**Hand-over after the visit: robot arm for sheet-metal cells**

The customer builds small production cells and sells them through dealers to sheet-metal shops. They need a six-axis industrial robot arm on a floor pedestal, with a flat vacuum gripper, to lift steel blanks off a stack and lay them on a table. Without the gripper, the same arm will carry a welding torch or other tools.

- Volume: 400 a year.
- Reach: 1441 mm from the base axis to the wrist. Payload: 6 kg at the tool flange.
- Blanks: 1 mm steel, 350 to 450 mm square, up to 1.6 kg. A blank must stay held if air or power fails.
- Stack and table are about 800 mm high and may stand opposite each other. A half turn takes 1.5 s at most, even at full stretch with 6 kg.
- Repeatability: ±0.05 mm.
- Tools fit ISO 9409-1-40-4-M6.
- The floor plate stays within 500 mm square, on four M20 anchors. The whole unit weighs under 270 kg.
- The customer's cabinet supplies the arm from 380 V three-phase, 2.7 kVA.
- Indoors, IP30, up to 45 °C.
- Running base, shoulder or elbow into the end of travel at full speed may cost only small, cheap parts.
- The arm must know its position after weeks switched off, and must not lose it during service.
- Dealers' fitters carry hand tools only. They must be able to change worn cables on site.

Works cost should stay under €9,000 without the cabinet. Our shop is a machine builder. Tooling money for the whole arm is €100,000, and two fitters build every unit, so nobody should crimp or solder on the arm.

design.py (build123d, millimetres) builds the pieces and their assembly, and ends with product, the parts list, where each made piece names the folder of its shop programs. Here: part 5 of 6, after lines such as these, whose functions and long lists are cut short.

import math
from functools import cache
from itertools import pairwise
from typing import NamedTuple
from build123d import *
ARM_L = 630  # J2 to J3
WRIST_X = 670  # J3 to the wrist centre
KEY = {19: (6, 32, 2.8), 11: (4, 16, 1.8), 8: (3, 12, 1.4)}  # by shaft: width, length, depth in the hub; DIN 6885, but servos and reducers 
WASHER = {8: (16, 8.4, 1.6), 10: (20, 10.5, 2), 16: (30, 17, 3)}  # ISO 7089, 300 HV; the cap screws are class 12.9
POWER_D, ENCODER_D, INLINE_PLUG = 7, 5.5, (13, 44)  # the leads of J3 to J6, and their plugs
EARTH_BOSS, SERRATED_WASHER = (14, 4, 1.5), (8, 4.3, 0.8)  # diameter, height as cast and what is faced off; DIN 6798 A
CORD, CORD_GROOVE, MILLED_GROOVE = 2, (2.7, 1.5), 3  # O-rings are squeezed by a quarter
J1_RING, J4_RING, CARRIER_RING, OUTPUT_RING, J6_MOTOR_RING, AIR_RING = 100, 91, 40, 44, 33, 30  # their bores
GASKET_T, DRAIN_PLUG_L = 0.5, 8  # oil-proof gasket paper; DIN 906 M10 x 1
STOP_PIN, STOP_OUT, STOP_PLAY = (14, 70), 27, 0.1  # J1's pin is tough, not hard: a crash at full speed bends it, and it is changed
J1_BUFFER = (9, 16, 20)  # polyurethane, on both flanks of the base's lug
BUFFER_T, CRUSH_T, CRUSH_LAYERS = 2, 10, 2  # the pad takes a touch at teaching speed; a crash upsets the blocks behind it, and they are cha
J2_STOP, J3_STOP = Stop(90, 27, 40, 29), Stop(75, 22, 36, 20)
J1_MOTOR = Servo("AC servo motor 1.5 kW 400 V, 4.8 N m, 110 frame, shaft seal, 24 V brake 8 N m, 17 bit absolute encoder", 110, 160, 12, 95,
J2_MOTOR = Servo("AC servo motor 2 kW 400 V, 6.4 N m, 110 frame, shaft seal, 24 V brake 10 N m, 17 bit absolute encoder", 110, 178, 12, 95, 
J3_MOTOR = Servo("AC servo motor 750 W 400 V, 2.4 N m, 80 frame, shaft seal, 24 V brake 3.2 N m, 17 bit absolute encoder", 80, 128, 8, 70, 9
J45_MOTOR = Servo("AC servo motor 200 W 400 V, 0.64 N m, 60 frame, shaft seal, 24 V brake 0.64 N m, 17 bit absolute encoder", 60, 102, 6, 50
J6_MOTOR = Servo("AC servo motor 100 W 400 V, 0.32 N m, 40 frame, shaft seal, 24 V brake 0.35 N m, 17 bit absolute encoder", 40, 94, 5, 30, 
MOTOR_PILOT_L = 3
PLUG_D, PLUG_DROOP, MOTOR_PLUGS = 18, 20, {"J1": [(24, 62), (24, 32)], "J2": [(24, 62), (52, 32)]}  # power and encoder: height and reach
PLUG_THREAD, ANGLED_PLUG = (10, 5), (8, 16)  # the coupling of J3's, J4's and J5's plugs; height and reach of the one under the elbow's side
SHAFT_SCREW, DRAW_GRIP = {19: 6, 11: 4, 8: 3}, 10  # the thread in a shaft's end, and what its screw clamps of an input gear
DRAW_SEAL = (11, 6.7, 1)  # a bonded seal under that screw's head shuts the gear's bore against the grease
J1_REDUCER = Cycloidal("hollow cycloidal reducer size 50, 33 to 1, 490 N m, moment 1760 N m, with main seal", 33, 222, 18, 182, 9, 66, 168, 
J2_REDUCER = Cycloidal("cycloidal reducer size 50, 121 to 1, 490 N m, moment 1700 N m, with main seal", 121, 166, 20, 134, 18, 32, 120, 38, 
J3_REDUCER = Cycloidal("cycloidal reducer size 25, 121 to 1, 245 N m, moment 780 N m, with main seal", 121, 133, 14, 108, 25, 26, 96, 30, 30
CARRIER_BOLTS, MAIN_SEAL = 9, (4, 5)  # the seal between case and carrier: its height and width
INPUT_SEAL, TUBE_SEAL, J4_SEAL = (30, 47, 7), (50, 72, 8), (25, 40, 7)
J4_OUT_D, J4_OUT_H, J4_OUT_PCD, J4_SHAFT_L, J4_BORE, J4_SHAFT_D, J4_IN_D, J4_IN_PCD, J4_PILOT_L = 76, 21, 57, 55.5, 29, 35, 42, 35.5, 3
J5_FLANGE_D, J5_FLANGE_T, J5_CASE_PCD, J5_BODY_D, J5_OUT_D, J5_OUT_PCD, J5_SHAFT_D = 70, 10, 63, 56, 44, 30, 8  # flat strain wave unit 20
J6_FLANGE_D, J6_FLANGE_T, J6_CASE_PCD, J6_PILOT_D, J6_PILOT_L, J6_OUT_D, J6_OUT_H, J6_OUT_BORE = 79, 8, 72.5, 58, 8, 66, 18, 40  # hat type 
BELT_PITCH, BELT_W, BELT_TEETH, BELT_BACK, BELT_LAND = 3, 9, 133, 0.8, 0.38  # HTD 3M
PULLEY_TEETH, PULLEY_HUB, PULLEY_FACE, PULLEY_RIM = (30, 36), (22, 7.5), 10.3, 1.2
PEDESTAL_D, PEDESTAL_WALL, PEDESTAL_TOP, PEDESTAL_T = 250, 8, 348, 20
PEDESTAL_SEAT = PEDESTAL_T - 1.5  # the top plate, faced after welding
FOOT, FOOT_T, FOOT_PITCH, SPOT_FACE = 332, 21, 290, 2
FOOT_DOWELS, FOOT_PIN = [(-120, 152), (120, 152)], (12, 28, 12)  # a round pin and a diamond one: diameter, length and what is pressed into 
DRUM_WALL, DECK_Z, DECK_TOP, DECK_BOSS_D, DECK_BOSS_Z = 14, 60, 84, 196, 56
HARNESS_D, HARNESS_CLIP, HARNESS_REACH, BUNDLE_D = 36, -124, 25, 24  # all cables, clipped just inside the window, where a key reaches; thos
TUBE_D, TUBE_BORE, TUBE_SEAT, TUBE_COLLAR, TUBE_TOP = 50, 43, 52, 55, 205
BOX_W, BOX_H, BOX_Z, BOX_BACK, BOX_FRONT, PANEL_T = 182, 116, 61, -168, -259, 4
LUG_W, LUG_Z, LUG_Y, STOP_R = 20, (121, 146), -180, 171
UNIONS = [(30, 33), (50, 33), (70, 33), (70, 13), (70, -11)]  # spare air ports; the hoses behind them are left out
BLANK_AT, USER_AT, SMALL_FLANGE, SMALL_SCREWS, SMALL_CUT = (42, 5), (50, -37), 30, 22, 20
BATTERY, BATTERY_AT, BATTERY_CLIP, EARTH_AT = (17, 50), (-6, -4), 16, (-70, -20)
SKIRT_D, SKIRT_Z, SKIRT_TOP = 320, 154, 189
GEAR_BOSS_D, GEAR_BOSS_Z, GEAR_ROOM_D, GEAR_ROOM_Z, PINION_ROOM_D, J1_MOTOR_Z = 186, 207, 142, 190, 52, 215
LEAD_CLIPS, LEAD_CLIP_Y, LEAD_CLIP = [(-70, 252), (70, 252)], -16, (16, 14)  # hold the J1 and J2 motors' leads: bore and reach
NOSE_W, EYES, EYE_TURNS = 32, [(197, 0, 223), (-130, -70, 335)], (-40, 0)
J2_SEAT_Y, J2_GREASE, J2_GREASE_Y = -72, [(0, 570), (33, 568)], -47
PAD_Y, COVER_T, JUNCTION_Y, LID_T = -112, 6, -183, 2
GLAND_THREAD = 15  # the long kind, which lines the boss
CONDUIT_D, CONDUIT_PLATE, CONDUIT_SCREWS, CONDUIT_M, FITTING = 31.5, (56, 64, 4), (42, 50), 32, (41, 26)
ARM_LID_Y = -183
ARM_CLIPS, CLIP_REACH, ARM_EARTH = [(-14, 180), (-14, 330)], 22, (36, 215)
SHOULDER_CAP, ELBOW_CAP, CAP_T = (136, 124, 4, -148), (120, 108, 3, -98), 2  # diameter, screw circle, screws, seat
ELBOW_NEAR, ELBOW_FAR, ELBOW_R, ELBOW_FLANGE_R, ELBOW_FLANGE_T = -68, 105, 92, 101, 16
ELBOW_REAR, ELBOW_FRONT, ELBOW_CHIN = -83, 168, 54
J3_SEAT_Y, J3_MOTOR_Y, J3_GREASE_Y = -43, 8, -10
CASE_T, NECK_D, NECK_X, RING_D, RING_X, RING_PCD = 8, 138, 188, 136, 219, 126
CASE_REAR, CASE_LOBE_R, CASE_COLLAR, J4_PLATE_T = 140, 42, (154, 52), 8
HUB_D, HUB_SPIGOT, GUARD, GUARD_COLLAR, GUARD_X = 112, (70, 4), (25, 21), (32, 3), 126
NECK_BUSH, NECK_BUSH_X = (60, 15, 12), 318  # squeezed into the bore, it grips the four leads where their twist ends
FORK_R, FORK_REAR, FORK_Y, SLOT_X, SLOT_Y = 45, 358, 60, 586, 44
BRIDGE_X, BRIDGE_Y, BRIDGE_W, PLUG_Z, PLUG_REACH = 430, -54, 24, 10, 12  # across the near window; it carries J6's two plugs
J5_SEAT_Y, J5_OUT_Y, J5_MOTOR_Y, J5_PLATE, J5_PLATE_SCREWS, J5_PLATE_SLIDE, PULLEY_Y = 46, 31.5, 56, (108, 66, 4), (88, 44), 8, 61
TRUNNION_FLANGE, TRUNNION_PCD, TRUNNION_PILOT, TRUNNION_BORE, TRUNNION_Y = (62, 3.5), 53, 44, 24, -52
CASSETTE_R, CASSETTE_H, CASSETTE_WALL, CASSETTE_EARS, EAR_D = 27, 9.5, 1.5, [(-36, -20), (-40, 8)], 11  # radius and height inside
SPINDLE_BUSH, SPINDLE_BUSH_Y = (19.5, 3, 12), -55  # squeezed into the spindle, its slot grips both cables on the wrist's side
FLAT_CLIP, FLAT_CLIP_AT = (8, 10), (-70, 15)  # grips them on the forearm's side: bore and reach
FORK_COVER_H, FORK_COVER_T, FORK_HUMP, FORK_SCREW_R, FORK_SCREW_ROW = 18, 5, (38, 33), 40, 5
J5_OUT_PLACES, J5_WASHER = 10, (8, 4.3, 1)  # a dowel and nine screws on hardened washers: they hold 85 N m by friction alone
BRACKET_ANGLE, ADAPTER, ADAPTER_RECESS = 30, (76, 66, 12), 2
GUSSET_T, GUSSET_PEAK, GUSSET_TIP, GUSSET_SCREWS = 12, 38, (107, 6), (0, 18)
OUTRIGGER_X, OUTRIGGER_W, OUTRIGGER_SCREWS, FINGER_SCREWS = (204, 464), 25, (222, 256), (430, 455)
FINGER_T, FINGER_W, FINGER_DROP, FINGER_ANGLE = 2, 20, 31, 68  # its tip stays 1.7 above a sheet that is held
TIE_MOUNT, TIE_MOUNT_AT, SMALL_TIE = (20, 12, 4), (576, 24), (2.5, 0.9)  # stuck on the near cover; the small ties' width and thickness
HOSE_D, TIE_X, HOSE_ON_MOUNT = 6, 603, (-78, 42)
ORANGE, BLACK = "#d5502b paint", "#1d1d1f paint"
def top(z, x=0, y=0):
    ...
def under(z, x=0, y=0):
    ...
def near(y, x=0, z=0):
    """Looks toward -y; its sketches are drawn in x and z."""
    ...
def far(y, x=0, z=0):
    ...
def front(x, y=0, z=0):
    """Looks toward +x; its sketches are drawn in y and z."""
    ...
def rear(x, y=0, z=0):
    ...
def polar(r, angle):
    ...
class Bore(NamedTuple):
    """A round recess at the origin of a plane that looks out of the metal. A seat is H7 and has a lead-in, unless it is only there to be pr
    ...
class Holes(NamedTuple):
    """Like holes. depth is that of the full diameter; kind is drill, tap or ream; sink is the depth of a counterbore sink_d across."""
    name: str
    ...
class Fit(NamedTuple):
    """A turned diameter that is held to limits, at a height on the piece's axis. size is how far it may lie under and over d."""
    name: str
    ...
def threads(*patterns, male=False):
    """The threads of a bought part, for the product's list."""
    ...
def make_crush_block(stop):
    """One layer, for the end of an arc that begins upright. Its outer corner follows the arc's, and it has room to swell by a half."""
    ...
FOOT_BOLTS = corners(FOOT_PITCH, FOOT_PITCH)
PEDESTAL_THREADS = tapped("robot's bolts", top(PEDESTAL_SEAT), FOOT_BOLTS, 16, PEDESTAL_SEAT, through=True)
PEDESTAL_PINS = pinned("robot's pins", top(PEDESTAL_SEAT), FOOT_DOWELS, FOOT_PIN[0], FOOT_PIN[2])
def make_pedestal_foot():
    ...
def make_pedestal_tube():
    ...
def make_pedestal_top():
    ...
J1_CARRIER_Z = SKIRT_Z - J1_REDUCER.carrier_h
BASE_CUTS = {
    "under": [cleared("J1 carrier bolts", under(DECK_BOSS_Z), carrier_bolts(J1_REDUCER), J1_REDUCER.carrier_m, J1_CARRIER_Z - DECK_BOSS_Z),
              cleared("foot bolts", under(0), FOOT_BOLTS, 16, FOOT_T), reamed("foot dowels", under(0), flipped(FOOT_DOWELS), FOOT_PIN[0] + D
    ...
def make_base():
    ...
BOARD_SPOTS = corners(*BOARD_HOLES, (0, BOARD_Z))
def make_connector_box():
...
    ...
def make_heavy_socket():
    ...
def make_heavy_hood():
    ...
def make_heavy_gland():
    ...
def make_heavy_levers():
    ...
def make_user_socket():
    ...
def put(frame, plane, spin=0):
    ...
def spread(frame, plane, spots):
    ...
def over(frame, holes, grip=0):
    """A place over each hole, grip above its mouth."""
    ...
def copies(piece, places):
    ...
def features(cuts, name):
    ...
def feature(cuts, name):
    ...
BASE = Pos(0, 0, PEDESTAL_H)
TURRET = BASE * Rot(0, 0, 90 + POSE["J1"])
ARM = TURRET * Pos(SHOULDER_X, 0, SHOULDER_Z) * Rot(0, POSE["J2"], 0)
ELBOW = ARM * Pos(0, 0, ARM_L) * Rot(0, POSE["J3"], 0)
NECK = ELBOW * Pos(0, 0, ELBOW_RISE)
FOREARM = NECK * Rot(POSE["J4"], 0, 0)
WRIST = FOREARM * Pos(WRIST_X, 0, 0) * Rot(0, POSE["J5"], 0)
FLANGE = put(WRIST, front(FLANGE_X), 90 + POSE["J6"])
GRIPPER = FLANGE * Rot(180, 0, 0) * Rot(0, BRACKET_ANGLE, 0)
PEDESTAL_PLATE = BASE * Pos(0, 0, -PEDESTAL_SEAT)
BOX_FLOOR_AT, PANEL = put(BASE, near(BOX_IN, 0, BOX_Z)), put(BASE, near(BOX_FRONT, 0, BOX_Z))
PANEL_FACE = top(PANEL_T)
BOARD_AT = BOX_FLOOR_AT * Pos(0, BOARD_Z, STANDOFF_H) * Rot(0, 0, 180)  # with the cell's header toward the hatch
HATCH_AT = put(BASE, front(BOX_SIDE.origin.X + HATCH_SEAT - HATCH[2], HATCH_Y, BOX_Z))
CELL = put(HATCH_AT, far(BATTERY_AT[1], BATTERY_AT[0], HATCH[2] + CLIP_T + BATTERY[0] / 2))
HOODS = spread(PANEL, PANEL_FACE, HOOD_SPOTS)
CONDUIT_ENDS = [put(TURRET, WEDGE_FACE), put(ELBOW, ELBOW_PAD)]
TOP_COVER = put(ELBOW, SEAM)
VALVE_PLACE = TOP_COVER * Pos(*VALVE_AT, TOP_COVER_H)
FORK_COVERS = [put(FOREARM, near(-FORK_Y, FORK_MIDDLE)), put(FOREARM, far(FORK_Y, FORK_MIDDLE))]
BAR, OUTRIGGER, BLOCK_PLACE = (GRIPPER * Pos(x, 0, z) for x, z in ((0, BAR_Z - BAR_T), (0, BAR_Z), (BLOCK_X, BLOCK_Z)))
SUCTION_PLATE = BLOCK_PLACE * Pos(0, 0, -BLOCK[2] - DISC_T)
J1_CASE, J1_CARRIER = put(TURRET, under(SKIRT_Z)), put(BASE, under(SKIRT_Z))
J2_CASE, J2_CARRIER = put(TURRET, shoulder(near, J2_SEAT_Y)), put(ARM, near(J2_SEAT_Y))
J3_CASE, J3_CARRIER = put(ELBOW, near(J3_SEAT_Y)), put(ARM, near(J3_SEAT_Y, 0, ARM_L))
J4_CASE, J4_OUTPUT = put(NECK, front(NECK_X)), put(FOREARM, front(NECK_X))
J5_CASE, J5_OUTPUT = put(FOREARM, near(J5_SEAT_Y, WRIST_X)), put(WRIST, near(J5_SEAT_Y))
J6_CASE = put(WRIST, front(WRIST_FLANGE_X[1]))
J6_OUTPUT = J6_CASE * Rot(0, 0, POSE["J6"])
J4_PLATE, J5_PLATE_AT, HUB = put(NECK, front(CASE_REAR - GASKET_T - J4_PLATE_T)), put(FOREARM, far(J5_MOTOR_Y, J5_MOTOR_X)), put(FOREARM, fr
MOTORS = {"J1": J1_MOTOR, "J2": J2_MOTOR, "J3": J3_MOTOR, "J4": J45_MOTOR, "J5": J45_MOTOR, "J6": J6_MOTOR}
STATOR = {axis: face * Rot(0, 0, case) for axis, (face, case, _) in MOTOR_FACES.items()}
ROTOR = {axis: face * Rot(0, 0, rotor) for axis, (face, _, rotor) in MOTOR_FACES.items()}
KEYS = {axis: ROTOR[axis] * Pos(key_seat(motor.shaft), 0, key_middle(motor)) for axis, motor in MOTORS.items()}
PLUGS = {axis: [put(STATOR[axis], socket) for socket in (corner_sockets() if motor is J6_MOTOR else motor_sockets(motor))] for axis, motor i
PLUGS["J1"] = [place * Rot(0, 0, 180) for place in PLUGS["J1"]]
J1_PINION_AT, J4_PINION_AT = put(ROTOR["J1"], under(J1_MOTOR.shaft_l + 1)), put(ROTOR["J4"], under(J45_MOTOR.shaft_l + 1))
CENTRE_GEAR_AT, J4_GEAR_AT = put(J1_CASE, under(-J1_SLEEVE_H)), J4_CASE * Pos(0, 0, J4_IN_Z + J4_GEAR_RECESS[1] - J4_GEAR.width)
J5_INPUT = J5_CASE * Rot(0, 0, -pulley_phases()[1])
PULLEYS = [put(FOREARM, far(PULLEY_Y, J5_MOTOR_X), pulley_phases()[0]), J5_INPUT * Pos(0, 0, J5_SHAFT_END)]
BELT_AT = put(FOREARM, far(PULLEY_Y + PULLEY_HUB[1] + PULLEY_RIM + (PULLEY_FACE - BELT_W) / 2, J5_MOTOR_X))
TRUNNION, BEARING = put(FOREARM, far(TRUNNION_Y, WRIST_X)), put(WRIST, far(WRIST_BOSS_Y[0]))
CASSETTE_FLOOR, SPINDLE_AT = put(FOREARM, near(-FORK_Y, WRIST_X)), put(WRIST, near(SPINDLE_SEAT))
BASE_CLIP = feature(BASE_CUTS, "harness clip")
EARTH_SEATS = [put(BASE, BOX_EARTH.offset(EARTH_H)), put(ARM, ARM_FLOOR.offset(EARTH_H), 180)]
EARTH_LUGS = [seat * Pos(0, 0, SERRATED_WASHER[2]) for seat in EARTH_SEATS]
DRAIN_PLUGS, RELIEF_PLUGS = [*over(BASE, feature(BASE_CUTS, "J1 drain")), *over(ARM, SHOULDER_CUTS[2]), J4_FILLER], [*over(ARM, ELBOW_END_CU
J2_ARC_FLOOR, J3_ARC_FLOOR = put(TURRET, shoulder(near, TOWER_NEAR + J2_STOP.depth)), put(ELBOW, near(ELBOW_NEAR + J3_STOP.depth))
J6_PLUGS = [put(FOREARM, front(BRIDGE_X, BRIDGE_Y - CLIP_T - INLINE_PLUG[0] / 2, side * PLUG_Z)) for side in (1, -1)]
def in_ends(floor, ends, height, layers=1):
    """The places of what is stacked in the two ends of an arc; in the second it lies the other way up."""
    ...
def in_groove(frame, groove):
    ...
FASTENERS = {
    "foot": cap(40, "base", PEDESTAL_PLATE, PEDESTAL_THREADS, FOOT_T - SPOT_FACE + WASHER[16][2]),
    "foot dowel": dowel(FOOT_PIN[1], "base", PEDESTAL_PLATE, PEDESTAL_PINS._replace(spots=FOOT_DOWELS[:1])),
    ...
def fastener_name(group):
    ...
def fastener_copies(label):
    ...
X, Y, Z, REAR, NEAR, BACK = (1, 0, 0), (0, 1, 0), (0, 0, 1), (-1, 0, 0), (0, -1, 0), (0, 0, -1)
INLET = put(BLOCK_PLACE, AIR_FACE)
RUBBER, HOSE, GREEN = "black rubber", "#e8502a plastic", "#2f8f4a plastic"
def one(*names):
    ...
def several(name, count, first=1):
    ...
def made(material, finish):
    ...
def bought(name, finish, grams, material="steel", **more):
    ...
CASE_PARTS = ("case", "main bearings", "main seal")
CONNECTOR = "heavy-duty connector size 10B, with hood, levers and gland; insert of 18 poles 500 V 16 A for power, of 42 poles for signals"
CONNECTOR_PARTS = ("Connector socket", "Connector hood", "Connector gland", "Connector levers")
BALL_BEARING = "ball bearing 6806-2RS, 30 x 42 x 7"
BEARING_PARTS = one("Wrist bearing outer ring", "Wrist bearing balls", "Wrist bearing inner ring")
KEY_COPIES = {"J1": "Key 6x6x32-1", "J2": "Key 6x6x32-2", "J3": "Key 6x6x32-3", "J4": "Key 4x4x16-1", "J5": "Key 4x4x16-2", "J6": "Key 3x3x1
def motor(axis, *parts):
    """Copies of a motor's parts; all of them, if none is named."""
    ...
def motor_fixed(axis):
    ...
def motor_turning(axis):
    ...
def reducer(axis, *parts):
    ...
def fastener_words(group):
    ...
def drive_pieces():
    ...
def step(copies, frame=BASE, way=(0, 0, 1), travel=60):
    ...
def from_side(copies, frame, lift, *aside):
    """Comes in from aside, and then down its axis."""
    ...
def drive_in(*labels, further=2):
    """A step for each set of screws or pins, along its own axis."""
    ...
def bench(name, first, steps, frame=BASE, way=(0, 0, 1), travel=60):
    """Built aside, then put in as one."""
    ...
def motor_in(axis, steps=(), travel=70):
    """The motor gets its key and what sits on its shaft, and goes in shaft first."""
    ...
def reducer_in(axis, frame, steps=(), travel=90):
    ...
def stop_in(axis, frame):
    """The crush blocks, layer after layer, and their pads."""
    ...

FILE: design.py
def assembly_order():
    turret = [step(one("J1 tube seal"), way=BACK),
              *reducer_in("J1", J1_CASE, [step(one("Centre gear")), *drive_in("centre gear")]), *drive_in("J1 case"),
              step(one("J1 stop pin"), way=BACK), *drive_in("stop pin"), step(several("Lead clip", 2), TURRET, Y, 20), *drive_in("lead clips")]
    base = [step(one("J1 cable tube"), way=BACK, travel=220), step(["J1 end bush-1"], way=BACK, travel=70), step(["J1 end bush-2"], travel=20), step(["Drain plug-1"], way=Y),
            step(several("J1 buffer", 2), way=NEAR, travel=25), *drive_in("J1 dowel"), step([f"O-ring {J1_RING}-1"], travel=160), *bench("turret", one("Turret"), turret, travel=160),
            *drive_in("J1 carrier")]
    shoulder_drives = [step([f"O-ring {J1_RING}-2"]), *motor_in("J1", [step(one("J1 pinion"), ROTOR["J1"]), *drive_in("J1 pinion")]), *drive_in("J1 motor"),
                       step(several("Grease nipple", 2) + several("Vent plug", 2), travel=12), step(several("Eye bolt", 2), travel=16), *stop_in("J2", J2_CASE),
                       *reducer_in("J2", J2_CASE), *drive_in("J2 case"), step(["Input seal-1"], J2_CASE, BACK, 20), *motor_in("J2"), *drive_in("J2 motor"),
                       step(["Bonded seal M6-1"], J2_CASE), *drive_in("J2 input gear", further=40)]
    junction = [step(one("Blind plug"), travel=12), step(one("Gland"), TURRET, X, GLAND_THREAD + 4), step(["Conduit plate-1"], CONDUIT_ENDS[0], travel=10), *drive_in("lower conduit plate"),
                step(["Conduit fitting-1"], CONDUIT_ENDS[0], travel=12), step(one("Junction lid"), TURRET, NEAR), *drive_in("junction lid")]
    arm = [*drive_in("J2 dowel", "J3 dowel"), step(["Drain plug-2", "Relief plug-1"], ARM, NEAR), step(several(f"O-ring {CARRIER_RING}", 2), ARM, Y)]
    gear_case = [*bench("J4 reducer", reducer("J4"), [step(one(f"O-ring {J4_RING}"), J4_CASE, BACK), step(one("J4 gear"), J4_CASE, BACK), *drive_in("J4 gear")], J4_CASE), *drive_in("J4 case", "J4 plate dowels", "ear"),
                 step(["Drain plug-3", "Relief plug-2"], J4_CASE, travel=12), step(one("J4 plate gasket"), J4_PLATE, BACK),
                 *bench("J4 plate", one("J4 motor plate"), [step(one("J4 seal"), J4_PLATE)], J4_PLATE, BACK), *drive_in("J4 plate"), step(one("J4 motor gasket"), J4_PLATE, BACK),
                 *motor_in("J4", [step(one("J4 pinion"), ROTOR["J4"]), *drive_in("J4 pinion")]), *drive_in("J4 motor"), step(one("Neck ring"), J4_CASE), *drive_in("neck ring"),
                 step([f"O-ring {OUTPUT_RING}-1"], HUB), *bench("hub", one("J4 hub"), [step(one("J4 hollow shaft"), HUB, travel=110)], HUB, travel=110), *drive_in("hub")]
    elbow = [*reducer_in("J3", J3_CASE), *drive_in("J3 case"), step(["Input seal-2"], J3_CASE, BACK, 120), *motor_in("J3", travel=150), *drive_in("J3 motor", "elbow plugs", "gear case dowels"),
             step(["Bonded seal M6-2"], J3_CASE), *drive_in("J3 input gear", further=40), step(["Grease nipple-3"], ELBOW, REAR, 12), *stop_in("J3", J3_CASE), *bench("gear case", one("J4 gear case"), gear_case, J4_CASE, travel=160), *drive_in("gear case"),
             step(["Conduit plate-2"], CONDUIT_ENDS[1], travel=10), *drive_in("upper conduit plate"), step(["Conduit fitting-2"], CONDUIT_ENDS[1], travel=12)]
    belt_drive = [step(one("J5 motor plate"), J5_PLATE_AT), *drive_in("J5 motor"), step([KEY_COPIES["J5"]], ROTOR["J5"], X, 12), step(one("Motor pulley"), J5_PLATE_AT), *drive_in("J5 motor pulley")]
    j6_drive = [step(one(f"O-ring {J6_MOTOR_RING}"), J6_CASE, BACK), *motor_in("J6"), *drive_in("J6 wave generator"),
                *[from_side([screw], STATOR["J6"], (0, 0, -12), (u, -v, 0)) for screw, (u, v) in zip(fastener_copies("J6 motor"), motor_bolts(J6_MOTOR))]]
    forearm = [*drive_in("forearm dowel"), step(one("Wrist body"), FOREARM, X, 130),
               *bench("J5 reducer", reducer("J5") + one("J5 reducer input bearings"), [step([KEY_COPIES["J5 input"]], J5_INPUT, X, 12), step(one("Reducer pulley"), FOREARM, Y), *drive_in("J5 reducer pulley")], FOREARM, Y),
               *drive_in("J5 case"), step(fastener_copies("J5 dowel"), WRIST, NEAR, 100), step(several("Hardened washer M4", len(J5_OUT_SPOTS)), WRIST, NEAR, 100), *drive_in("J5 output", further=90),
               *bench("J6 drive", reducer("J6"), j6_drive, J6_CASE, travel=120), *drive_in("J6 case"),  # its flat cables go in first, and out through the bearing's seat; spindle, trunnion and floor are threaded over them
               step(one("Cassette spindle"), SPINDLE_AT), step(one("Spindle bush"), SPINDLE_AT, travel=35), *bench("trunnion", one("Trunnion"), [step(BEARING_PARTS, TRUNNION)], TRUNNION, BACK), *drive_in("trunnion"),
               step(one("Cassette floor"), CASSETTE_FLOOR), step(one("Cassette", "Flat cable clip"), CASSETTE_FLOOR), *drive_in("cassette", "flat cables' clip"),
               step([f"O-ring {OUTPUT_RING}-2"], FLANGE), *bench("tool flange", one("Tool flange"), drive_in("tool dowel"), FLANGE), *drive_in("flange"),  # its dowel is pressed in first, so that J6's bearing takes none of the force
               *bench("J5 motor", motor("J5"), belt_drive, FOREARM, Y, 130), {"put": one("Timing belt"), "in_place": "wound"},  # the endless belt slips over the pulleys while the motor is slid forward
               *drive_in("J5 plate")]
    box = [*drive_in("box"), step(several("Standoff", 4), PANEL, travel=100), step(one("Battery board"), PANEL, travel=100), *drive_in("board"),
           step(one("Serrated washer"), PANEL, travel=100), step(one("Earth lug"), PANEL, travel=100), *drive_in("earth"),
           *bench("panel", one("Connector panel"), [step([f"{part}-{k}" for part in CONNECTOR_PARTS], PANEL) for k in (1, 2)]
                  + [step(one("Blanking plate", "User socket") + several("Air union", len(UNIONS)), PANEL), *drive_in("sockets", "small flanges")], PANEL), *drive_in("panel"),
           *bench("hatch", one("Battery hatch"), [*bench("battery", one("Battery"), [step(one("Battery clip"))], HATCH_AT), *drive_in("battery")], HATCH_AT, BACK), *drive_in("hatch")]
    block = [step(one("Push-in fitting"), INLET, travel=10), *drive_in("cross drilling"), step(one(f"O-ring {AIR_RING}"), GRIPPER, BACK)]
    bar = [step(one("Outrigger"), GRIPPER), *drive_in("outrigger", "finger", "side screw"), step(one("Edge finger"), GRIPPER, BACK), step(several("Lock nut M5", 2), GRIPPER, BACK, 15),
           *bench("block", one("Vacuum block"), block, GRIPPER, BACK), *drive_in("block"),
           *bench("suction plate", one("Suction plate"), [step(one("Suction lip", "Rest ring"), GRIPPER, BACK)], GRIPPER, BACK), *drive_in("suction plate")]
    robot = [*base, *shoulder_drives, *bench("lower arm", one("Lower arm"), arm, ARM, NEAR), step(several("Washer M10", CARRIER_BOLTS), ARM, NEAR), *drive_in("J2 carrier"),
             *bench("elbow", one("Elbow housing"), elbow, ARM, Y, 150), step(several("Washer M8", CARRIER_BOLTS), ARM, NEAR), *drive_in("J3 carrier"),
             *bench("forearm", one("Forearm"), forearm, FOREARM, X),
             *[from_side(fastener_copies("forearm")[2 * k:2 * k + 2], FOREARM, (37, 0, 0), (0, *polar(60, 45 + 90 * k))) for k in range(4)],
             # The loom goes in from the base, plug after plug, and through J4's bare shaft; the panel follows it home, and then its clips and slit bushes are closed round it
             step(one("Connector box"), PANEL), *box, step(one("Harness clip"), way=BACK, travel=70), *drive_in("harness clip"),
             *bench("turret cover", one("Turret cover"), junction, TURRET, NEAR), *drive_in("turret cover"),
             from_side(["J4 end bush-1"], FOREARM, (-16, 0, 0), (0, 0, 120)), from_side(["J4 end bush-2"], FOREARM, (140, 0, 0), (0, -100, 0)), from_side(one("Neck bush"), FOREARM, (45, 0, 0), (0, -100, 0)),
             step(["Power plug-1"], ELBOW, travel=120), from_side(one("Angled encoder plug"), ELBOW, (0, 0, 7), (0, 40, 0)),
             *[from_side([plug], ELBOW, (0, 0, -7), (0, -45, 0), (0, 0, 160)) for plug in ("Power plug-2", "Encoder plug-1")],
             *[from_side([plug], FOREARM, (-7, 0, 0), (0, -100, 0)) for plug in ("Power plug-3", "Encoder plug-2")],
             *[part for k, plug in enumerate(one("J6 power plug", "J6 encoder plug"), 1) for part in bench(plug[:-2], [plug], [step([f"Plug clip-{k}"], FOREARM, X)], FOREARM, NEAR)], *drive_in("plugs' clips"),
             step(one("Shoulder cap", "Elbow cap") + several("Conduit clip", 2) + ["Serrated washer-2"], ARM, NEAR), step(["Earth lug-2"], ARM, NEAR), *drive_in("shoulder cap", "elbow cap", "conduit clips", "arm's earth"),
             step(one("Cable cover"), ARM, NEAR), *drive_in("cable cover"), step(one("Elbow side cover"), ELBOW, Y), *drive_in("side cover"), step(one("Elbow top cover"), TOP_COVER), *drive_in("top cover"),
             step(one("Forearm cover"), FORK_COVERS[0]), step(one("Belt cover"), FORK_COVERS[1]), *drive_in("near cover", "far cover")]
    return [{"put": one("Pedestal foot")}, step(one("Pedestal tube")), step(one("Pedestal top")), *drive_in("foot dowel"), step(one("Diamond pin")), *bench("robot", one("Base"), robot),
            *[from_side([copy], BASE, (0, 0, 45), (*spot, 0)) for copies in (several("Washer M16", 4), fastener_copies("foot")) for copy, spot in zip(copies, FOOT_BOLTS)],
            step(one("Vacuum valve"), TOP_COVER), *drive_in("valve"),
            *bench("bracket", one("Gusset"), [*drive_in("gusset dowels"), step(one("Adapter plate"), FLANGE, BACK), *drive_in("gusset")], FLANGE), *drive_in("adapter"),
            *bench("gripper bar", one("Gripper bar"), bar, GRIPPER, BACK), *drive_in("bar"),
            {"put": one("Cable tie"), "in_place": "tied"}, step(one("Tie mount"), FORK_COVERS[0], travel=10), step(several("Hose coupler", 3), GRIPPER, NEAR),
            *[{"put": [tie], "in_place": "tied"} for tie in one("Hose tie") + several("Conduit tie", 2)]]


def bodies():
    moving = {  # a reducer's discs go with its carrier, and bearings' balls with their outer rings
        "base": one("Base"),
        "turret": one("Turret", "Turret cover", "Junction lid", "Conduit plate", "Conduit fitting", "Blind plug", "Gland", "J1 tube seal", "Input seal", "J1 O-ring", "J2 O-ring", "J1 stop pin") + [f"O-ring {J1_RING}-2"]
        + [copy for name in ("Grease nipple", "Vent plug", "Eye bolt", "Lead clip", "J2 buffer") for copy in several(name, 2)] + several("J2 crush block", 2 * CRUSH_LAYERS)
        + motor_fixed("J1") + motor_fixed("J2") + reducer("J1", *CASE_PARTS) + reducer("J2", *CASE_PARTS),
        "lower arm": one("Lower arm", "Cable cover", "Shoulder cap", "Elbow cap", "Relief plug", "Conduit tie") + several("Conduit clip", 2) + ["Drain plug-2", "Earth lug-2", "Serrated washer-2"]
        + several(f"O-ring {CARRIER_RING}", 2) + several("Washer M10", CARRIER_BOLTS) + several("Washer M8", CARRIER_BOLTS) + reducer("J2", "carrier", "discs") + reducer("J3", "carrier", "discs"),
        "elbow": one("Elbow housing", "Elbow top cover", "Elbow side cover", "J4 gear case", "J4 motor plate", "J4 plate gasket", "J4 motor gasket", "Neck ring", "J4 seal", "J3 O-ring", "Vacuum valve") + several("J3 buffer", 2)
        + several("J3 crush block", 2 * CRUSH_LAYERS) + several("Power plug", 2) + one("Encoder plug", "Angled encoder plug", f"O-ring {J4_RING}")
        + ["Conduit plate-2", "Conduit fitting-2", "Input seal-2", "Grease nipple-3", "Drain plug-3", "Relief plug-2", "Conduit tie-2", "Hose coupler-3"] + motor_fixed("J3") + motor_fixed("J4") + reducer("J3", *CASE_PARTS) + reducer("J4", "housing"),
        "forearm": one("Forearm", "J4 hub", "J4 hollow shaft", "J5 motor plate", "Trunnion", "Neck bush", "Wrist bearing inner ring", "Timing belt", "Cable tie", "Tie mount", "Forearm cover", "Belt cover")
        + one("Cassette", "Cassette floor", "Flat cable clip", "Hose tie") + ["Power plug-3", "Encoder plug-2"]
        + one("J6 power plug", "J6 encoder plug", f"O-ring {OUTPUT_RING}") + several("Plug clip", 2) + several("J4 end bush", 2) + motor_fixed("J5") + reducer("J4", "output") + reducer("J5", "housing", "input bearings"),
        "wrist": one("Wrist body", "Wrist bearing outer ring", "Wrist bearing balls", "Cassette spindle", "Spindle bush", f"O-ring {J6_MOTOR_RING}") + several("Hardened washer M4", len(J5_OUT_SPOTS))
        + motor_fixed("J6") + reducer("J5", "output") + reducer("J6", "housing"),
        "flange": one("Tool flange", "Adapter plate", "Gusset", "Gripper bar", "Outrigger", "Edge finger", "Vacuum block", "Suction plate", "Suction lip", "Rest ring", "Push-in fitting", f"O-ring {AIR_RING}")
        + [f"O-ring {OUTPUT_RING}-2"] + several("Lock nut M5", 2) + several("Hose coupler", 2) + reducer("J6", "output"),  # the couplers hang in the hose, between forearm and gripper
        "J1 input": reducer("J1", "input gear") + one("Centre gear"), "J1 rotor": motor_turning("J1") + one("J1 pinion"),
        "J2 rotor": motor_turning("J2") + reducer("J2", "input gear") + ["Bonded seal M6-1"], "J3 rotor": motor_turning("J3") + reducer("J3", "input gear") + ["Bonded seal M6-2"],
        "J4 input": reducer("J4", "wave generator") + one("J4 gear"), "J4 rotor": motor_turning("J4") + one("J4 pinion"),
        "J5 input": reducer("J5", "wave generator") + one("Reducer pulley") + [KEY_COPIES["J5 input"]], "J5 rotor": motor_turning("J5") + one("Motor pulley"),
        "J6 rotor": motor_turning("J6") + reducer("J6", "wave generator")}
    for label, group in FASTENERS.items():
        moving[group.body] += fastener_copies(label)
    return moving


def drawing(cuts, *datums, placed={}, faces=()):
    """What a piece's drawing states. Seats and dowel holes are H7, and a pair of dowel holes lies within zones of 0.04.

    placed gives the zones of the seats that must run in line or that set the distance of gears; faces are held to 0.05 either way.
    """
    features = [{"at": at, "place": 0.05} for at in faces]
    for f in (f for side in cuts for f in side):
        if isinstance(f, Fit):
            features.append({"at": (0, 0, f.z), "d": f.d, "size": f.size, "ra": f.ra} | ({"position": placed[f.label]} if f.label in placed else {}))
        elif isinstance(f, Bore) and f.seat:
            features.append({"at": tuple(f.face.offset(-f.depth / 2).origin), "d": f.d, "size": "H7", "ra": 1.6} | ({"position": placed[f.name]} if f.name in placed else {}))
        elif isinstance(f, Holes) and f.kind == "ream":
            pair = {"position": 0.04} if len(f.spots) > 1 else {}
            features += [{"at": tuple(f.face.from_local_coords((*spot, -f.depth / 2))), "d": f.d, "size": "H7", **pair} for spot in f.spots]
    return {"general": "ISO 2768-mK", "datums": datums, "features": features}

def tolerances():
    return {"Pedestal top": drawing([[PEDESTAL_PINS]], (FOOT_PITCH / 2, 0, PEDESTAL_SEAT)),
            "J1 cable tube": drawing([TUBE_FITS], (0, (TUBE_COLLAR + TUBE_SEAT) / 4, 0), TUBE_FITS[0].skin, placed={"lip seal's track": 0.05}),
            "J4 hub": drawing([HUB_FITS, HUB_CUTS], (0, J4_OUT_D / 2 - 3, 0), HUB_FITS[0].skin, placed={"hollow shaft's seat": 0.03, "forearm's spigot": 0.03}),
            "J4 hollow shaft": drawing([GUARD_FITS], (0, GUARD_COLLAR[0] / 2 - 1, GUARD_L), GUARD_FITS[0].skin, placed={"lip seal's track": 0.05}),
            "Trunnion": drawing([TRUNNION_FITS], (0, TRUNNION_PCD / 2, 0), TRUNNION_FITS[1].skin, placed={"bearing's journal": 0.02}),
            "Tool flange": drawing([FLANGE_FITS, FLANGE_CUTS], (0, J6_OUT_BORE / 2 + 5, -FLANGE_L), FLANGE_FITS[0].skin, placed={"tool's spigot": 0.04, "tool's recess": 0.04}),
            "Base": drawing(BASE_CUTS.values(), (FOOT_PITCH / 2, FOOT_PITCH / 3, 0), (0, 0, (DECK_TOP + J1_CARRIER_Z) / 2)),
            "Turret": drawing(TURRET_CUTS.values(), (J1_REDUCER.case_pcd / 2, 0, SKIRT_Z), (0, 0, SKIRT_Z + 5), placed={"J1 motor's pilot": 0.05, "reducer's pilot": 0.06, "motor's pilot": 0.04}),
            "Lower arm": drawing(ARM_CUTS.values(), (0, J2_OUT_Y, J2_REDUCER.centre_d), (0, J2_OUT_Y + 1.5, 0), placed={"carrier's seat": 0.1}, faces=[(0, J3_OUT_Y, ARM_L + J3_REDUCER.centre_d - 2)]),
            "Elbow housing": drawing(ELBOW_CUTS.values(), (J3_REDUCER.case_pcd / 2, J3_SEAT_Y, 0), (0, J3_SEAT_Y + 10, 0), placed={"motor's pilot": 0.03}),
            "J4 gear case": drawing(GEAR_CASE_CUTS.values(), (ELBOW_FRONT, 76, -50), (NECK_X - 10, 0, 0)),
            "J4 motor plate": drawing([J4_PLATE_CUTS], (0, CASE_LOBE_R - 10, J4_PLATE_T), (0, 0, J4_PLATE_T / 2), placed={"motor's pilot": 0.04}),
            "Forearm": drawing(FOREARM_CUTS.values(), (WRIST_X + J5_CASE_PCD / 2, J5_SEAT_Y, 0), (WRIST_X, J5_SEAT_Y - 6, 0), placed={"trunnion's seat": 0.05}),
            "Wrist body": drawing(WRIST_CUTS.values(), (0, J5_OUT_Y, J5_OUT_PCD / 2), (0, J5_OUT_Y - 4, 0), placed={"bearing's seat": 0.02}),
            "Adapter plate": drawing(ADAPTER_CUTS.values(), (0, ADAPTER[1] / 3, ADAPTER_T), (0, 0, ADAPTER_T + 1)),
            "Gusset": drawing(GUSSET_CUTS.values(), tuple((ADAPTER_PLACE * Pos(sum(GUSSET_SCREWS) / 2, 0)).position))}


IRON, CAST, STEEL, LIGHT, SHEET, GEAR_STEEL = "ductile iron", "aluminium A356", "mild steel S235", "aluminium 6061-T6", "aluminium 5052-H32", "case-hardening steel 16MnCr5"
SOFT, NYLON, ACETAL = "aluminium 1050-H14", "PA12", "acetal (POM)"
MADE = {"Pedestal foot": made(STEEL, BLACK), "Pedestal tube": made(STEEL, BLACK), "Pedestal top": made(STEEL, BLACK),
        "Base": made(IRON, ORANGE), "Connector box": made(CAST, ORANGE), "Connector panel": made(STEEL, "#6f6e63 paint"), "Blanking plate": made("brass C260", "brass"),
        "Battery board": made("FR4", "green plastic"), "J1 cable tube": made("steel C45", "steel"), "J1 stop pin": made("alloy steel 42CrMo4", ORANGE),
        **{name: made(GEAR_STEEL, "steel") for name in ("Centre gear", "J1 pinion", "J4 gear", "J4 pinion")},
        "Turret": made(IRON, ORANGE), "Junction lid": made(SHEET, ORANGE), "Conduit plate": made(SHEET, ORANGE), "Cable cover": made(SHEET, ORANGE), "Battery hatch": made(SHEET, ORANGE),
        "J2 crush block": made(SOFT, "aluminium"), "J3 crush block": made(SOFT, "aluminium"),
        "Cassette": made(NYLON, "white plastic"), "Cassette spindle": made(NYLON, "white plastic"), "Cassette floor": made(ACETAL, "white plastic"), "Spindle bush": made("rubber NBR", RUBBER),
        **{name: made(CAST, ORANGE) for name in ("Turret cover", "Lower arm", "Elbow housing", "Elbow top cover", "Elbow side cover", "J4 gear case", "Neck ring", "Forearm", "Forearm cover", "Belt cover", "Wrist body")},
        **{name: made("card", "grey plastic") for name in ("J4 plate gasket", "J4 motor gasket")},
        "Shoulder cap": made(SHEET, "aluminium"), "Elbow cap": made(SHEET, "aluminium"), "J4 motor plate": made(LIGHT, "aluminium"), "J5 motor plate": made(STEEL, "zinc steel"),
        "J4 hub": made("aluminium 7075-T6", "aluminium"), "J4 hollow shaft": made("steel C45", "steel"), "Trunnion": made("steel C45", "steel"), "Tool flange": made("steel C45", "blackened steel"),
        **{name: made(LIGHT, "aluminium") for name in ("Adapter plate", "Gusset", "Gripper bar", "Outrigger", "Vacuum block")},
        "Edge finger": made(STEEL, "blackened steel"), "Suction plate": made(SHEET, "aluminium"), "Neck bush": made("rubber NBR", RUBBER),
        **{name: made("foam", RUBBER) for name in ("Suction lip", "Rest ring")}}  # closed-cell chloroprene
BOUGHT = {
    **drive_pieces(),
    **{fastener_name(group): fastener_words(group) for group in FASTENERS.values()},
    **{f"Washer M{m}": {"bought": f"ISO7089 M{m}"} for m in WASHER}, "Lock nut M5": {"bought": "ISO7040 M5"},
    **{f"O-ring {bore}": {"bought": f"ORING {bore}x{CORD}"} for bore in (J1_RING, J4_RING, CARRIER_RING, OUTPUT_RING, J6_MOTOR_RING, AIR_RING)},
    "Hardened washer M4": bought("hardened washer 4.3 x 8 x 1, 45 HRC", "blackened steel", 0.3), "Diamond pin": bought("diamond locating pin 12 m6 x 28, hardened and ground", "steel", 20),
    "Serrated washer": bought("serrated lock washer DIN 6798 A 4.3", "zinc steel", 0.2),
    "Drain plug": bought("taper screw plug DIN906 M10x1, steel, hexagon socket 5", "blackened steel", 3.9, threads=stud(10, DRAIN_PLUG_L, 1)),
    **{f"Key {w}x{w}x{length}": bought(f"parallel key DIN 6885 A {w} x {w} x {length}", "steel", 0.0075 * w * w * length) for w, length, _ in KEY.values()},
    **{name: bought(f"shaft seal DIN 3760 A {d} x {outer} x {w}, NBR", RUBBER, 0.3 * outer, "rubber NBR") for name, (d, outer, w) in (("J1 tube seal", TUBE_SEAL), ("Input seal", INPUT_SEAL), ("J4 seal", J4_SEAL))},
    **{copy[:-2]: bought(BALL_BEARING, "steel", grams) for copy, grams in zip(BEARING_PARTS, (12, 3, 9))},
    **{name: bought(f"timing pulley HTD 3M, {teeth} teeth, 9 wide, bore {bore}", "aluminium", teeth, "aluminium", threads=threads(pulley_threads(bore)))
       for name, teeth, bore in zip(("Motor pulley", "Reducer pulley"), PULLEY_TEETH, (J45_MOTOR.shaft, J5_SHAFT_D))},
    "Timing belt": bought(f"timing belt HTD {BELT_TEETH * BELT_PITCH}-3M-{BELT_W}, 3 mm pitch", RUBBER, 10, "rubber CR"),
    "J1 buffer": bought("polyurethane bar 9 x 16, 95 Shore A, 20 long", "#d5502b plastic", 3.5, "TPU"),
    **{f"{axis} buffer": bought("polyurethane strip 10 x 2, 95 Shore A, 20 long", "black plastic", 0.5, "TPU") for axis in ("J2", "J3")},
    "Grease nipple": bought("grease nipple DIN 71412 A M10 x 1", "zinc steel", 6, threads=stud(10, 5.5, 1)), "Vent plug": bought("breather plug M10 x 1", "zinc steel", 16, threads=stud(10, 8, 1)),
    "Relief plug": bought("grease relief valve M10 x 1, opens at 0.2 bar", "zinc steel", 7, threads=stud(10, 7, 1)), "Bonded seal M6": bought("bonded seal M6, 6.7 x 11 x 1, nitrile, 400 bar", "zinc steel", 0.4),
    "Eye bolt": bought("eye bolt DIN 580 M8", "zinc steel", 60, threads=stud(8, 13, 1.25)),
    "Air union": bought("bulkhead air union M10 x 1", "brass", 12, "brass", threads=stud(10, 14, 1)), "Push-in fitting": bought("push-in fitting M10 x 1 with sealing ring, for hose of 6", "chrome", 10, "brass", threads=stud(10, 6, 1)),
    "Gland": bought("cable gland M16 x 1.5, long thread, for two leads", "black plastic", 12, "PA6", threads=stud(16, GLAND_THREAD, 1.5)), "Blind plug": bought("blind plug M25 x 1.5", "black plastic", 10, "PA6", threads=stud(25, 8, 1.5)),
    "Conduit fitting": bought("divisible conduit fitting M32 x 1.5 for slit conduit of 31.5, with a split clamp of 24 for the cables inside", "black plastic", 25, "PA6", threads=stud(CONDUIT_M, 9, 1.5)),
    "Conduit clip": bought("P-clip 32, for M5", "zinc steel", 14), "Harness clip": bought("padded P-clip 36, for M5", "zinc steel", 16),
    "Lead clip": bought("padded P-clip 16, for M5", "zinc steel", 8), "Plug clip": bought("P-clip 13, for M4", "white plastic", 2, "PA6"),
    **{name: bought(f"keyed {kind}, screened, with screw coupling, 13 across", finish, 6, "PA6", threads=stud(*PLUG_THREAD, 1)) for name, kind, finish in (
        ("Power plug", "straight motor plug, 6 poles 600 V 8 A", "black plastic"), ("Encoder plug", "straight encoder plug, 8 poles", "grey plastic"), ("Angled encoder plug", "angled encoder plug, 8 poles", "grey plastic"))},
    "J6 power plug": bought("keyed inline plug and socket, 6 poles 600 V 5 A, 13 across", "black plastic", 10, "PA6"),
    "J6 encoder plug": bought("keyed inline plug and socket, 8 poles, screened, 13 across", "grey plastic", 10, "PA6"),
    **{f"{axis} end bush": bought(f"slit nylon end bush for a tube of bore {bore}", "white plastic", bore / 8, "PA6") for axis, bore in (("J1", TUBE_BORE), ("J4", GUARD[1]))},
    "Battery clip": bought("P-clip 17, for M4", "white plastic", 2, "PA6"), "Earth lug": bought("ring terminal M4, 2.5 mm2", "brass", 1, "brass"),
    "Standoff": bought("hexagon standoff M3 x 10, male and female", "brass", 2, "brass", threads=stud(3, 6, 0.5) + threads(STANDOFF_THREAD)),
    "Battery": bought("encoder backup battery ER17505, primary lithium 3.6 V, with leads", "#6a4fa0 plastic", 26),
    **{name: bought(CONNECTOR, finish, grams, "aluminium") for name, finish, grams in zip(CONNECTOR_PARTS, ("grey paint", "grey paint", "chrome", "zinc steel"), (130, 120, 40, 30))},
    "User socket": bought("circular flange socket, 12 poles, 24 V 2 A", "black plastic", 25, "PA6"),
    "Vacuum valve": bought("compact vacuum ejector with non-return valve, vacuum switch, normally open suction valve and blow-off valve, 24 V 2 W", "black plastic", 110, "aluminium"),
    "Tie mount": bought("self-adhesive cable tie mount 20 x 12", "white plastic", 0.5, "PA6"), "Flat cable clip": bought("padded P-clip 8, for M4", "zinc steel", 4),
    "Hose coupler": bought("push-in hose coupler", "#23305a plastic", 5, "PBT"), "Cable tie": bought("cable tie 3.6 x 300", "black plastic", 1, "PA6", flexible=True),
    **{name: bought("cable tie 2.5 x 150", "black plastic", 0.4, "PA6", flexible=True) for name in ("Hose tie", "Conduit tie")}}


if __name__ == "__main__":
    keys = {shaft: [KEYS[axis] * make_key(shaft) for axis, servo in MOTORS.items() if servo.shaft == shaft] for shaft in KEY}
    keys[J5_SHAFT_D] += [J5_INPUT * Pos(J5_KEY_AT) * make_key(J5_SHAFT_D)]
    grease = [place for name in ("J1 grease", "J2 grease") for holes in features(TURRET_CUTS, name) for place in over(TURRET, holes)]
    seal_depth = MOTOR_PILOT_L + 1
    assembly = Compound(children=[
        Location() * make_pedestal_foot(),  # Pedestal foot-1
        Pos(0, 0, PEDESTAL_T) * make_pedestal_tube(),  # Pedestal tube-1
        PEDESTAL_PLATE * make_pedestal_top(),  # Pedestal top-1
        over(PEDESTAL_PLATE, PEDESTAL_PINS, -FOOT_PIN[2])[1] * make_diamond_pin(),  # Diamond pin-1
        BASE * make_base(),  # Base-1
        *copies(make_washer(*WASHER[16]), over(PEDESTAL_PLATE, PEDESTAL_THREADS, FOOT_T - SPOT_FACE)),  # Washer M16
        BASE * make_connector_box(),  # Connector box-1
        PANEL * make_connector_panel(),  # Connector panel-1
        *copies(make_heavy_socket(), HOODS),  # Connector socket
        *copies(make_heavy_hood(), HOODS),  # Connector hood
        *copies(make_heavy_gland(), HOODS),  # Connector gland
        *copies(make_heavy_levers(), HOODS),  # Connector levers
        *copies(make_air_union(), spread(PANEL, PANEL_FACE, UNIONS)),  # Air union
        PANEL * Pos(*BLANK_AT, PANEL_T) * make_blanking_plate(),  # Blanking plate-1
        PANEL * Pos(*USER_AT, PANEL_T) * make_user_socket(),  # User socket-1
        *copies(make_standoff(), spread(BOX_FLOOR_AT, Plane.XY, BOARD_SPOTS)),  # Standoff
        BOARD_AT * make_battery_board(),  # Battery board-1
        HATCH_AT * make_battery_hatch(),  # Battery hatch-1
        CELL * make_battery(),  # Battery-1
        over(HATCH_AT, CLIP_THREAD)[0] * Rot(0, 0, 180) * make_p_clip(BATTERY[0], BATTERY_CLIP, 4),  # Battery clip-1
        *copies(make_washer(*SERRATED_WASHER), EARTH_SEATS),  # Serrated washer
        *copies(make_earth_lug(), EARTH_LUGS),  # Earth lug
        *copies(make_drain_plug(), DRAIN_PLUGS),  # Drain plug
        *copies(make_relief_plug(), RELIEF_PLUGS),  # Relief plug
        *copies(make_j1_buffer(), [BASE * Pos(side * (LUG_W + J1_BUFFER[0]) / 2, 1 - STOP_R, sum(LUG_Z) / 2) for side in (-1, 1)]),  # J1 buffer
        over(BASE, BASE_CLIP)[0] * make_p_clip(HARNESS_D, HARNESS_REACH, 5),  # Harness clip-1
        BASE * Pos(0, 0, DECK_BOSS_Z) * make_j1_cable_tube(),  # J1 cable tube-1
        *copies(make_end_bush(TUBE_BORE), [put(BASE, under(DECK_BOSS_Z + TUBE_SECTION[0][1])), put(BASE, top(TUBE_TOP))]),  # J1 end bush
        J1_CASE * make_cycloidal_case(J1_REDUCER),  # J1 reducer case-1
        J1_CASE * make_cycloidal_bearings(J1_REDUCER),  # J1 reducer main bearings-1
        put(J1_CASE, under(J1_REDUCER.case_h)) * make_main_seal(J1_REDUCER),  # J1 reducer main seal-1
        J1_CARRIER * make_cycloidal_carrier(J1_REDUCER),  # J1 reducer carrier-1
        J1_CARRIER * make_cycloidal_discs(J1_REDUCER),  # J1 reducer discs-1
        J1_CASE * make_j1_input_sleeve(),  # J1 reducer input gear-1
        J1_CASE * Pos(0, 0, CORD_GROOVE[1] / 2) * make_o_ring(o_ring_bore(J1_REDUCER)),  # J1 O-ring-1
        *copies(make_o_ring(J1_RING), [in_groove(BASE, feature(BASE_CUTS, "carrier's O-ring")), in_groove(TURRET, feature(TURRET_CUTS, "J1 motor's O-ring"))]),  # O-ring 100
        CENTRE_GEAR_AT * make_centre_gear(),  # Centre gear-1
        J1_PINION_AT * make_j1_pinion(),  # J1 pinion-1
        put(TURRET, under(GEAR_ROOM_Z + TUBE_SEAL[2] + 0.5)) * make_lip_seal(*TUBE_SEAL),  # J1 tube seal-1
        STATOR["J1"] * make_motor_case(J1_MOTOR),  # J1 motor case-1
        STATOR["J1"] * make_motor_stator(J1_MOTOR),  # J1 motor stator-1
        ROTOR["J1"] * make_motor_rotor(J1_MOTOR),  # J1 motor rotor-1
        STATOR["J1"] * make_motor_brake(J1_MOTOR),  # J1 motor brake-1
        STATOR["J1"] * make_motor_encoder(J1_MOTOR),  # J1 motor encoder-1
        PLUGS["J1"][0] * make_motor_plug(*MOTOR_PLUGS["J1"][0]),  # J1 motor power plug-1
        PLUGS["J1"][1] * make_motor_plug(*MOTOR_PLUGS["J1"][1]),  # J1 motor encoder plug-1
        TURRET * make_turret(),  # Turret-1
        TURRET * Pos(STOP_R, 0, SKIRT_Z - STOP_OUT) * make_j1_stop_pin(),  # J1 stop pin-1
        *copies(make_crush_block(J2_STOP), in_ends(J2_ARC_FLOOR, J2_ARC, CRUSH_T, CRUSH_LAYERS)),  # J2 crush block
        *copies(make_buffer(J2_STOP), in_ends(J2_ARC_FLOOR, J2_ARC, CRUSH_LAYERS * CRUSH_T)),  # J2 buffer
        *copies(make_p_clip(*LEAD_CLIP, 5), [put(TURRET, far(LEAD_CLIP_Y, *at), 90) for at in LEAD_CLIPS]),  # Lead clip
        *copies(make_eye_bolt(), [TURRET * Pos(at) * Rot(0, 0, turn) for at, turn in zip(EYES, EYE_TURNS)]),  # Eye bolt
        *copies(make_grease_nipple(), grease[::2] + over(ELBOW, feature(ELBOW_CUTS, "J3 grease"))),  # Grease nipple
        *copies(make_vent_plug(), grease[1::2]),  # Vent plug
        TURRET * make_turret_cover(),  # Turret cover-1
        put(TURRET, near(JUNCTION_Y)) * make_junction_lid(),  # Junction lid-1
        over(TURRET, feature(TURRET_COVER_CUTS, "blind plug"))[0] * make_blind_plug(),  # Blind plug-1
        over(TURRET, feature(TURRET_COVER_CUTS, "gland"))[0] * make_gland(),  # Gland-1
        *copies(make_conduit_plate(), CONDUIT_ENDS),  # Conduit plate
        *copies(make_conduit_fitting(), [end * Pos(0, 0, CONDUIT_PLATE[2]) for end in CONDUIT_ENDS]),  # Conduit fitting
        J2_CASE * make_cycloidal_case(J2_REDUCER),  # J2 reducer case-1
        J2_CASE * make_cycloidal_bearings(J2_REDUCER),  # J2 reducer main bearings-1
        put(J2_CASE, under(J2_REDUCER.case_h)) * make_main_seal(J2_REDUCER),  # J2 reducer main seal-1
        J2_CARRIER * make_cycloidal_carrier(J2_REDUCER),  # J2 reducer carrier-1
        J2_CARRIER * make_cycloidal_discs(J2_REDUCER),  # J2 reducer discs-1
        J2_CASE * make_input_gear(J2_REDUCER, J2_MOTOR, J2_MOTOR_Y - J2_SEAT_Y),  # J2 reducer input gear-1
        J2_CASE * Pos(0, 0, CORD_GROOVE[1] / 2) * make_o_ring(o_ring_bore(J2_REDUCER)),  # J2 O-ring-1
        *copies(make_lip_seal(*INPUT_SEAL), [STATOR[axis] * Pos(0, 0, seal_depth) for axis in ("J2", "J3")]),  # Input seal
        *copies(make_washer(*DRAW_SEAL), [ROTOR[axis] * Pos(0, 0, MOTORS[axis].shaft_l + DRAW_GRIP) for axis in ("J2", "J3")]),  # Bonded seal M6
        STATOR["J2"] * make_motor_case(J2_MOTOR),  # J2 motor case-1
        STATOR["J2"] * make_motor_stator(J2_MOTOR),  # J2 motor stator-1
        ROTOR["J2"] * make_motor_rotor(J2_MOTOR),  # J2 motor rotor-1

        STATOR["J2"] * make_motor_brake(J2_MOTOR),  # J2 motor brake-1
        STATOR["J2"] * make_motor_encoder(J2_MOTOR),  # J2 motor encoder-1
        PLUGS["J2"][0] * make_motor_plug(*MOTOR_PLUGS["J2"][0]),  # J2 motor power plug-1
        PLUGS["J2"][1] * make_motor_plug(*MOTOR_PLUGS["J2"][1]),  # J2 motor encoder plug-1
        ARM * make_lower_arm(),  # Lower arm-1
        put(ARM, near(ARM_LID_Y)) * make_cable_cover(),  # Cable cover-1
        put(ARM, near(SHOULDER_CAP[3])) * make_shoulder_cap(),  # Shoulder cap-1
        put(ARM, near(ELBOW_CAP[3], 0, ARM_L)) * make_elbow_cap(),  # Elbow cap-1
        *copies(make_o_ring(CARRIER_RING), [in_groove(ARM, groove) for groove in features(ARM_CUTS, "carrier's O-ring")]),  # O-ring 40
        *copies(make_washer(*WASHER[10]), over(ARM, feature(SHOULDER_CUTS[1], "carrier bolts"))),  # Washer M10
        *copies(make_washer(*WASHER[8]), over(ARM, feature(ELBOW_END_CUTS[1], "carrier bolts"))),  # Washer M8
        *copies(make_p_clip(CONDUIT_D, CLIP_REACH, 5), spread(ARM, near(CLIP_PAD_Y), ARM_CLIPS)),  # Conduit clip
        J3_CASE * make_cycloidal_case(J3_REDUCER),  # J3 reducer case-1
        J3_CASE * make_cycloidal_bearings(J3_REDUCER),  # J3 reducer main bearings-1
        put(J3_CASE, under(J3_REDUCER.case_h)) * make_main_seal(J3_REDUCER),  # J3 reducer main seal-1
        J3_CARRIER * make_cycloidal_carrier(J3_REDUCER),  # J3 reducer carrier-1
        J3_CARRIER * make_cycloidal_discs(J3_REDUCER),  # J3 reducer discs-1
        J3_CASE * make_input_gear(J3_REDUCER, J3_MOTOR, J3_MOTOR_Y - J3_SEAT_Y),  # J3 reducer input gear-1
        J3_CASE * Pos(0, 0, CORD_GROOVE[1] / 2) * make_o_ring(o_ring_bore(J3_REDUCER)),  # J3 O-ring-1
        STATOR["J3"] * make_motor_case(J3_MOTOR),  # J3 motor case-1
        STATOR["J3"] * make_motor_stator(J3_MOTOR),  # J3 motor stator-1
        ROTOR["J3"] * make_motor_rotor(J3_MOTOR),  # J3 motor rotor-1
        STATOR["J3"] * make_motor_brake(J3_MOTOR),  # J3 motor brake-1
        STATOR["J3"] * make_motor_encoder(J3_MOTOR),  # J3 motor encoder-1
        ELBOW * make_elbow_housing(),  # Elbow housing-1
        *copies(make_crush_block(J3_STOP), in_ends(J3_ARC_FLOOR, J3_ARC, CRUSH_T, CRUSH_LAYERS)),  # J3 crush block
        *copies(make_buffer(J3_STOP), in_ends(J3_ARC_FLOOR, J3_ARC, CRUSH_LAYERS * CRUSH_T)),  # J3 buffer
        TOP_COVER * make_elbow_top_cover(),  # Elbow top cover-1
        put(ELBOW, far(ELBOW_FAR)) * make_elbow_side_cover(),  # Elbow side cover-1
        VALVE_PLACE * make_valve(),  # Vacuum valve-1
        NECK * make_j4_gear_case(),  # J4 gear case-1
        NECK * make_neck_ring(),  # Neck ring-1
        J4_PLATE * make_j4_motor_plate(),  # J4 motor plate-1
        J4_PLATE * Pos(0, 0, J4_PLATE_T) * make_j4_plate_gasket(),  # J4 plate gasket-1
        STATOR["J4"] * make_j4_motor_gasket(),  # J4 motor gasket-1
        J4_PLATE * Pos(0, 0, J4_PLATE_T - J4_SEAL[2]) * make_lip_seal(*J4_SEAL),  # J4 seal-1
        *copies(make_motor_case(J45_MOTOR), [STATOR["J4"], STATOR["J5"]]),  # Wrist motor case
        *copies(make_motor_stator(J45_MOTOR), [STATOR["J4"], STATOR["J5"]]),  # Wrist motor stator
        *copies(make_motor_rotor(J45_MOTOR), [ROTOR["J4"], ROTOR["J5"]]),  # Wrist motor rotor
        *copies(make_motor_brake(J45_MOTOR), [STATOR["J4"], STATOR["J5"]]),  # Wrist motor brake
        *copies(make_motor_encoder(J45_MOTOR), [STATOR["J4"], STATOR["J5"]]),  # Wrist motor encoder
        *copies(make_straight_plug(), [PLUGS[axis][0] for axis in ("J3", "J4", "J5")]),  # Power plug
        *copies(make_straight_plug(), [PLUGS[axis][1] for axis in ("J4", "J5")]),  # Encoder plug
        PLUGS["J3"][1] * make_angled_plug(),  # Angled encoder plug-1
        J4_PINION_AT * make_j4_pinion(),  # J4 pinion-1
        J4_GEAR_AT * make_j4_gear(),  # J4 gear-1
        J4_CASE * make_j4_reducer_housing(),  # J4 reducer housing-1
        in_groove(J4_CASE, J4_CASE_GROOVE) * make_o_ring(J4_RING),  # O-ring 91-1
        J4_OUTPUT * make_j4_reducer_output(),  # J4 reducer output-1
        J4_CASE * make_j4_reducer_input(),  # J4 reducer wave generator-1
        HUB * make_j4_hub(),  # J4 hub-1
        put(FOREARM, front(GUARD_X)) * make_j4_hollow_shaft(),  # J4 hollow shaft-1
        *copies(make_end_bush(GUARD[1]), [put(FOREARM, rear(GUARD_X)), put(FOREARM, front(GUARD_X + GUARD_L + GUARD_COLLAR[1]))]),  # J4 end bush
        *copies(make_o_ring(OUTPUT_RING), [in_groove(J4_OUTPUT, J4_OUT_GROOVE), in_groove(J6_OUTPUT, J6_OUT_GROOVE)]),  # O-ring 44
        FOREARM * make_forearm(),  # Forearm-1
        put(FOREARM, front(NECK_BUSH_X)) * make_neck_bush(),  # Neck bush-1
        FORK_COVERS[0] * make_forearm_cover(),  # Forearm cover-1
        FORK_COVERS[1] * make_belt_cover(),  # Belt cover-1
        J6_PLUGS[0] * make_inline_plug(),  # J6 power plug-1
        J6_PLUGS[1] * make_inline_plug(),  # J6 encoder plug-1
        *copies(make_p_clip(INLINE_PLUG[0], PLUG_REACH, 4), [put(FOREARM, near(BRIDGE_Y, *at), spin) for at, spin in zip(PLUG_CLIPS, (-90, 90))]),  # Plug clip
        FOREARM * Pos(TIE_X, 0, 0) * make_cable_tie(),  # Cable tie-1
        put(FOREARM, near(-FORK_Y - FORK_COVER_H, *TIE_MOUNT_AT)) * make_tie_mount(),  # Tie mount-1
        FOREARM * Pos(TIE_MOUNT_AT[0], 0, 0) * make_hose_tie(),  # Hose tie-1
        J5_PLATE_AT * make_j5_motor_plate(),  # J5 motor plate-1
        PULLEYS[0] * make_pulley(PULLEY_TEETH[0], J45_MOTOR.shaft),  # Motor pulley-1
        PULLEYS[1] * make_pulley(PULLEY_TEETH[1], J5_SHAFT_D),  # Reducer pulley-1
        BELT_AT * make_timing_belt(),  # Timing belt-1
        J5_CASE * make_j5_reducer_housing(),  # J5 reducer housing-1
        J5_CASE * make_j5_input_bearings(),  # J5 reducer input bearings-1
        J5_OUTPUT * make_j5_reducer_output(),  # J5 reducer output-1
        *copies(make_washer(*J5_WASHER), over(J5_OUTPUT, J5_OUT_THREADS, J5_OUT_Y - J5_HEAD_Y)),  # Hardened washer M4
        J5_INPUT * make_j5_reducer_input(),  # J5 reducer wave generator-1
        TRUNNION * make_trunnion(),  # Trunnion-1
        SPINDLE_AT * make_cassette_spindle(),  # Cassette spindle-1
        put(WRIST, far(SPINDLE_BUSH_Y)) * make_spindle_bush(),  # Spindle bush-1
        CASSETTE_FLOOR * make_cassette_floor(),  # Cassette floor-1
        CASSETTE_FLOOR * Pos(0, 0, CASSETTE_WALL) * make_cassette(),  # Cassette-1
        CASSETTE_FLOOR * Pos(*FLAT_CLIP_AT) * Rot(0, 0, 90) * make_p_clip(*FLAT_CLIP, 4),  # Flat cable clip-1
        BEARING * make_bearing_ring(outer=True),  # Wrist bearing outer ring-1
        BEARING * make_bearing_balls(),  # Wrist bearing balls-1
        BEARING * make_bearing_ring(outer=False),  # Wrist bearing inner ring-1
        WRIST * make_wrist_body(),  # Wrist body-1
        STATOR["J6"] * make_motor_case(J6_MOTOR),  # J6 motor case-1
        STATOR["J6"] * make_motor_stator(J6_MOTOR),  # J6 motor stator-1
        ROTOR["J6"] * make_motor_rotor(J6_MOTOR),  # J6 motor rotor-1
        STATOR["J6"] * make_motor_brake(J6_MOTOR),  # J6 motor brake-1
        STATOR["J6"] * make_motor_encoder(J6_MOTOR),  # J6 motor encoder-1
        PLUGS["J6"][0] * make_corner_plug(),  # J6 motor power plug-1
        PLUGS["J6"][1] * make_corner_plug(),  # J6 motor encoder plug-1
        J6_CASE * make_j6_reducer_housing(),  # J6 reducer housing-1
        in_groove(J6_CASE, J6_MOTOR_GROOVE) * make_o_ring(J6_MOTOR_RING),  # O-ring 33-1
        J6_OUTPUT * make_j6_reducer_output(),  # J6 reducer output-1
        J6_CASE * make_j6_reducer_input(),  # J6 reducer wave generator-1
        FLANGE * make_tool_flange(),  # Tool flange-1
        GRIPPER * ADAPTER_PLACE * make_adapter_plate(),  # Adapter plate-1
        GRIPPER * make_gusset(),  # Gusset-1
        BAR * make_gripper_bar(),  # Gripper bar-1
        OUTRIGGER * make_outrigger(),  # Outrigger-1
        OUTRIGGER * Pos(0, 0, -FINGER_T) * make_edge_finger(),  # Edge finger-1
        *copies(make_lock_nut(), spread(OUTRIGGER, under(-FINGER_T), [(x, 0) for x in FINGER_SCREWS])),  # Lock nut M5
        BLOCK_PLACE * make_vacuum_block(),  # Vacuum block-1
        INLET * make_push_in_fitting(),  # Push-in fitting-1
        SUCTION_PLATE * make_suction_plate(),  # Suction plate-1
        in_groove(BLOCK_PLACE, feature(BLOCK_CUTS, "O-ring")) * make_o_ring(AIR_RING),  # O-ring 30-1
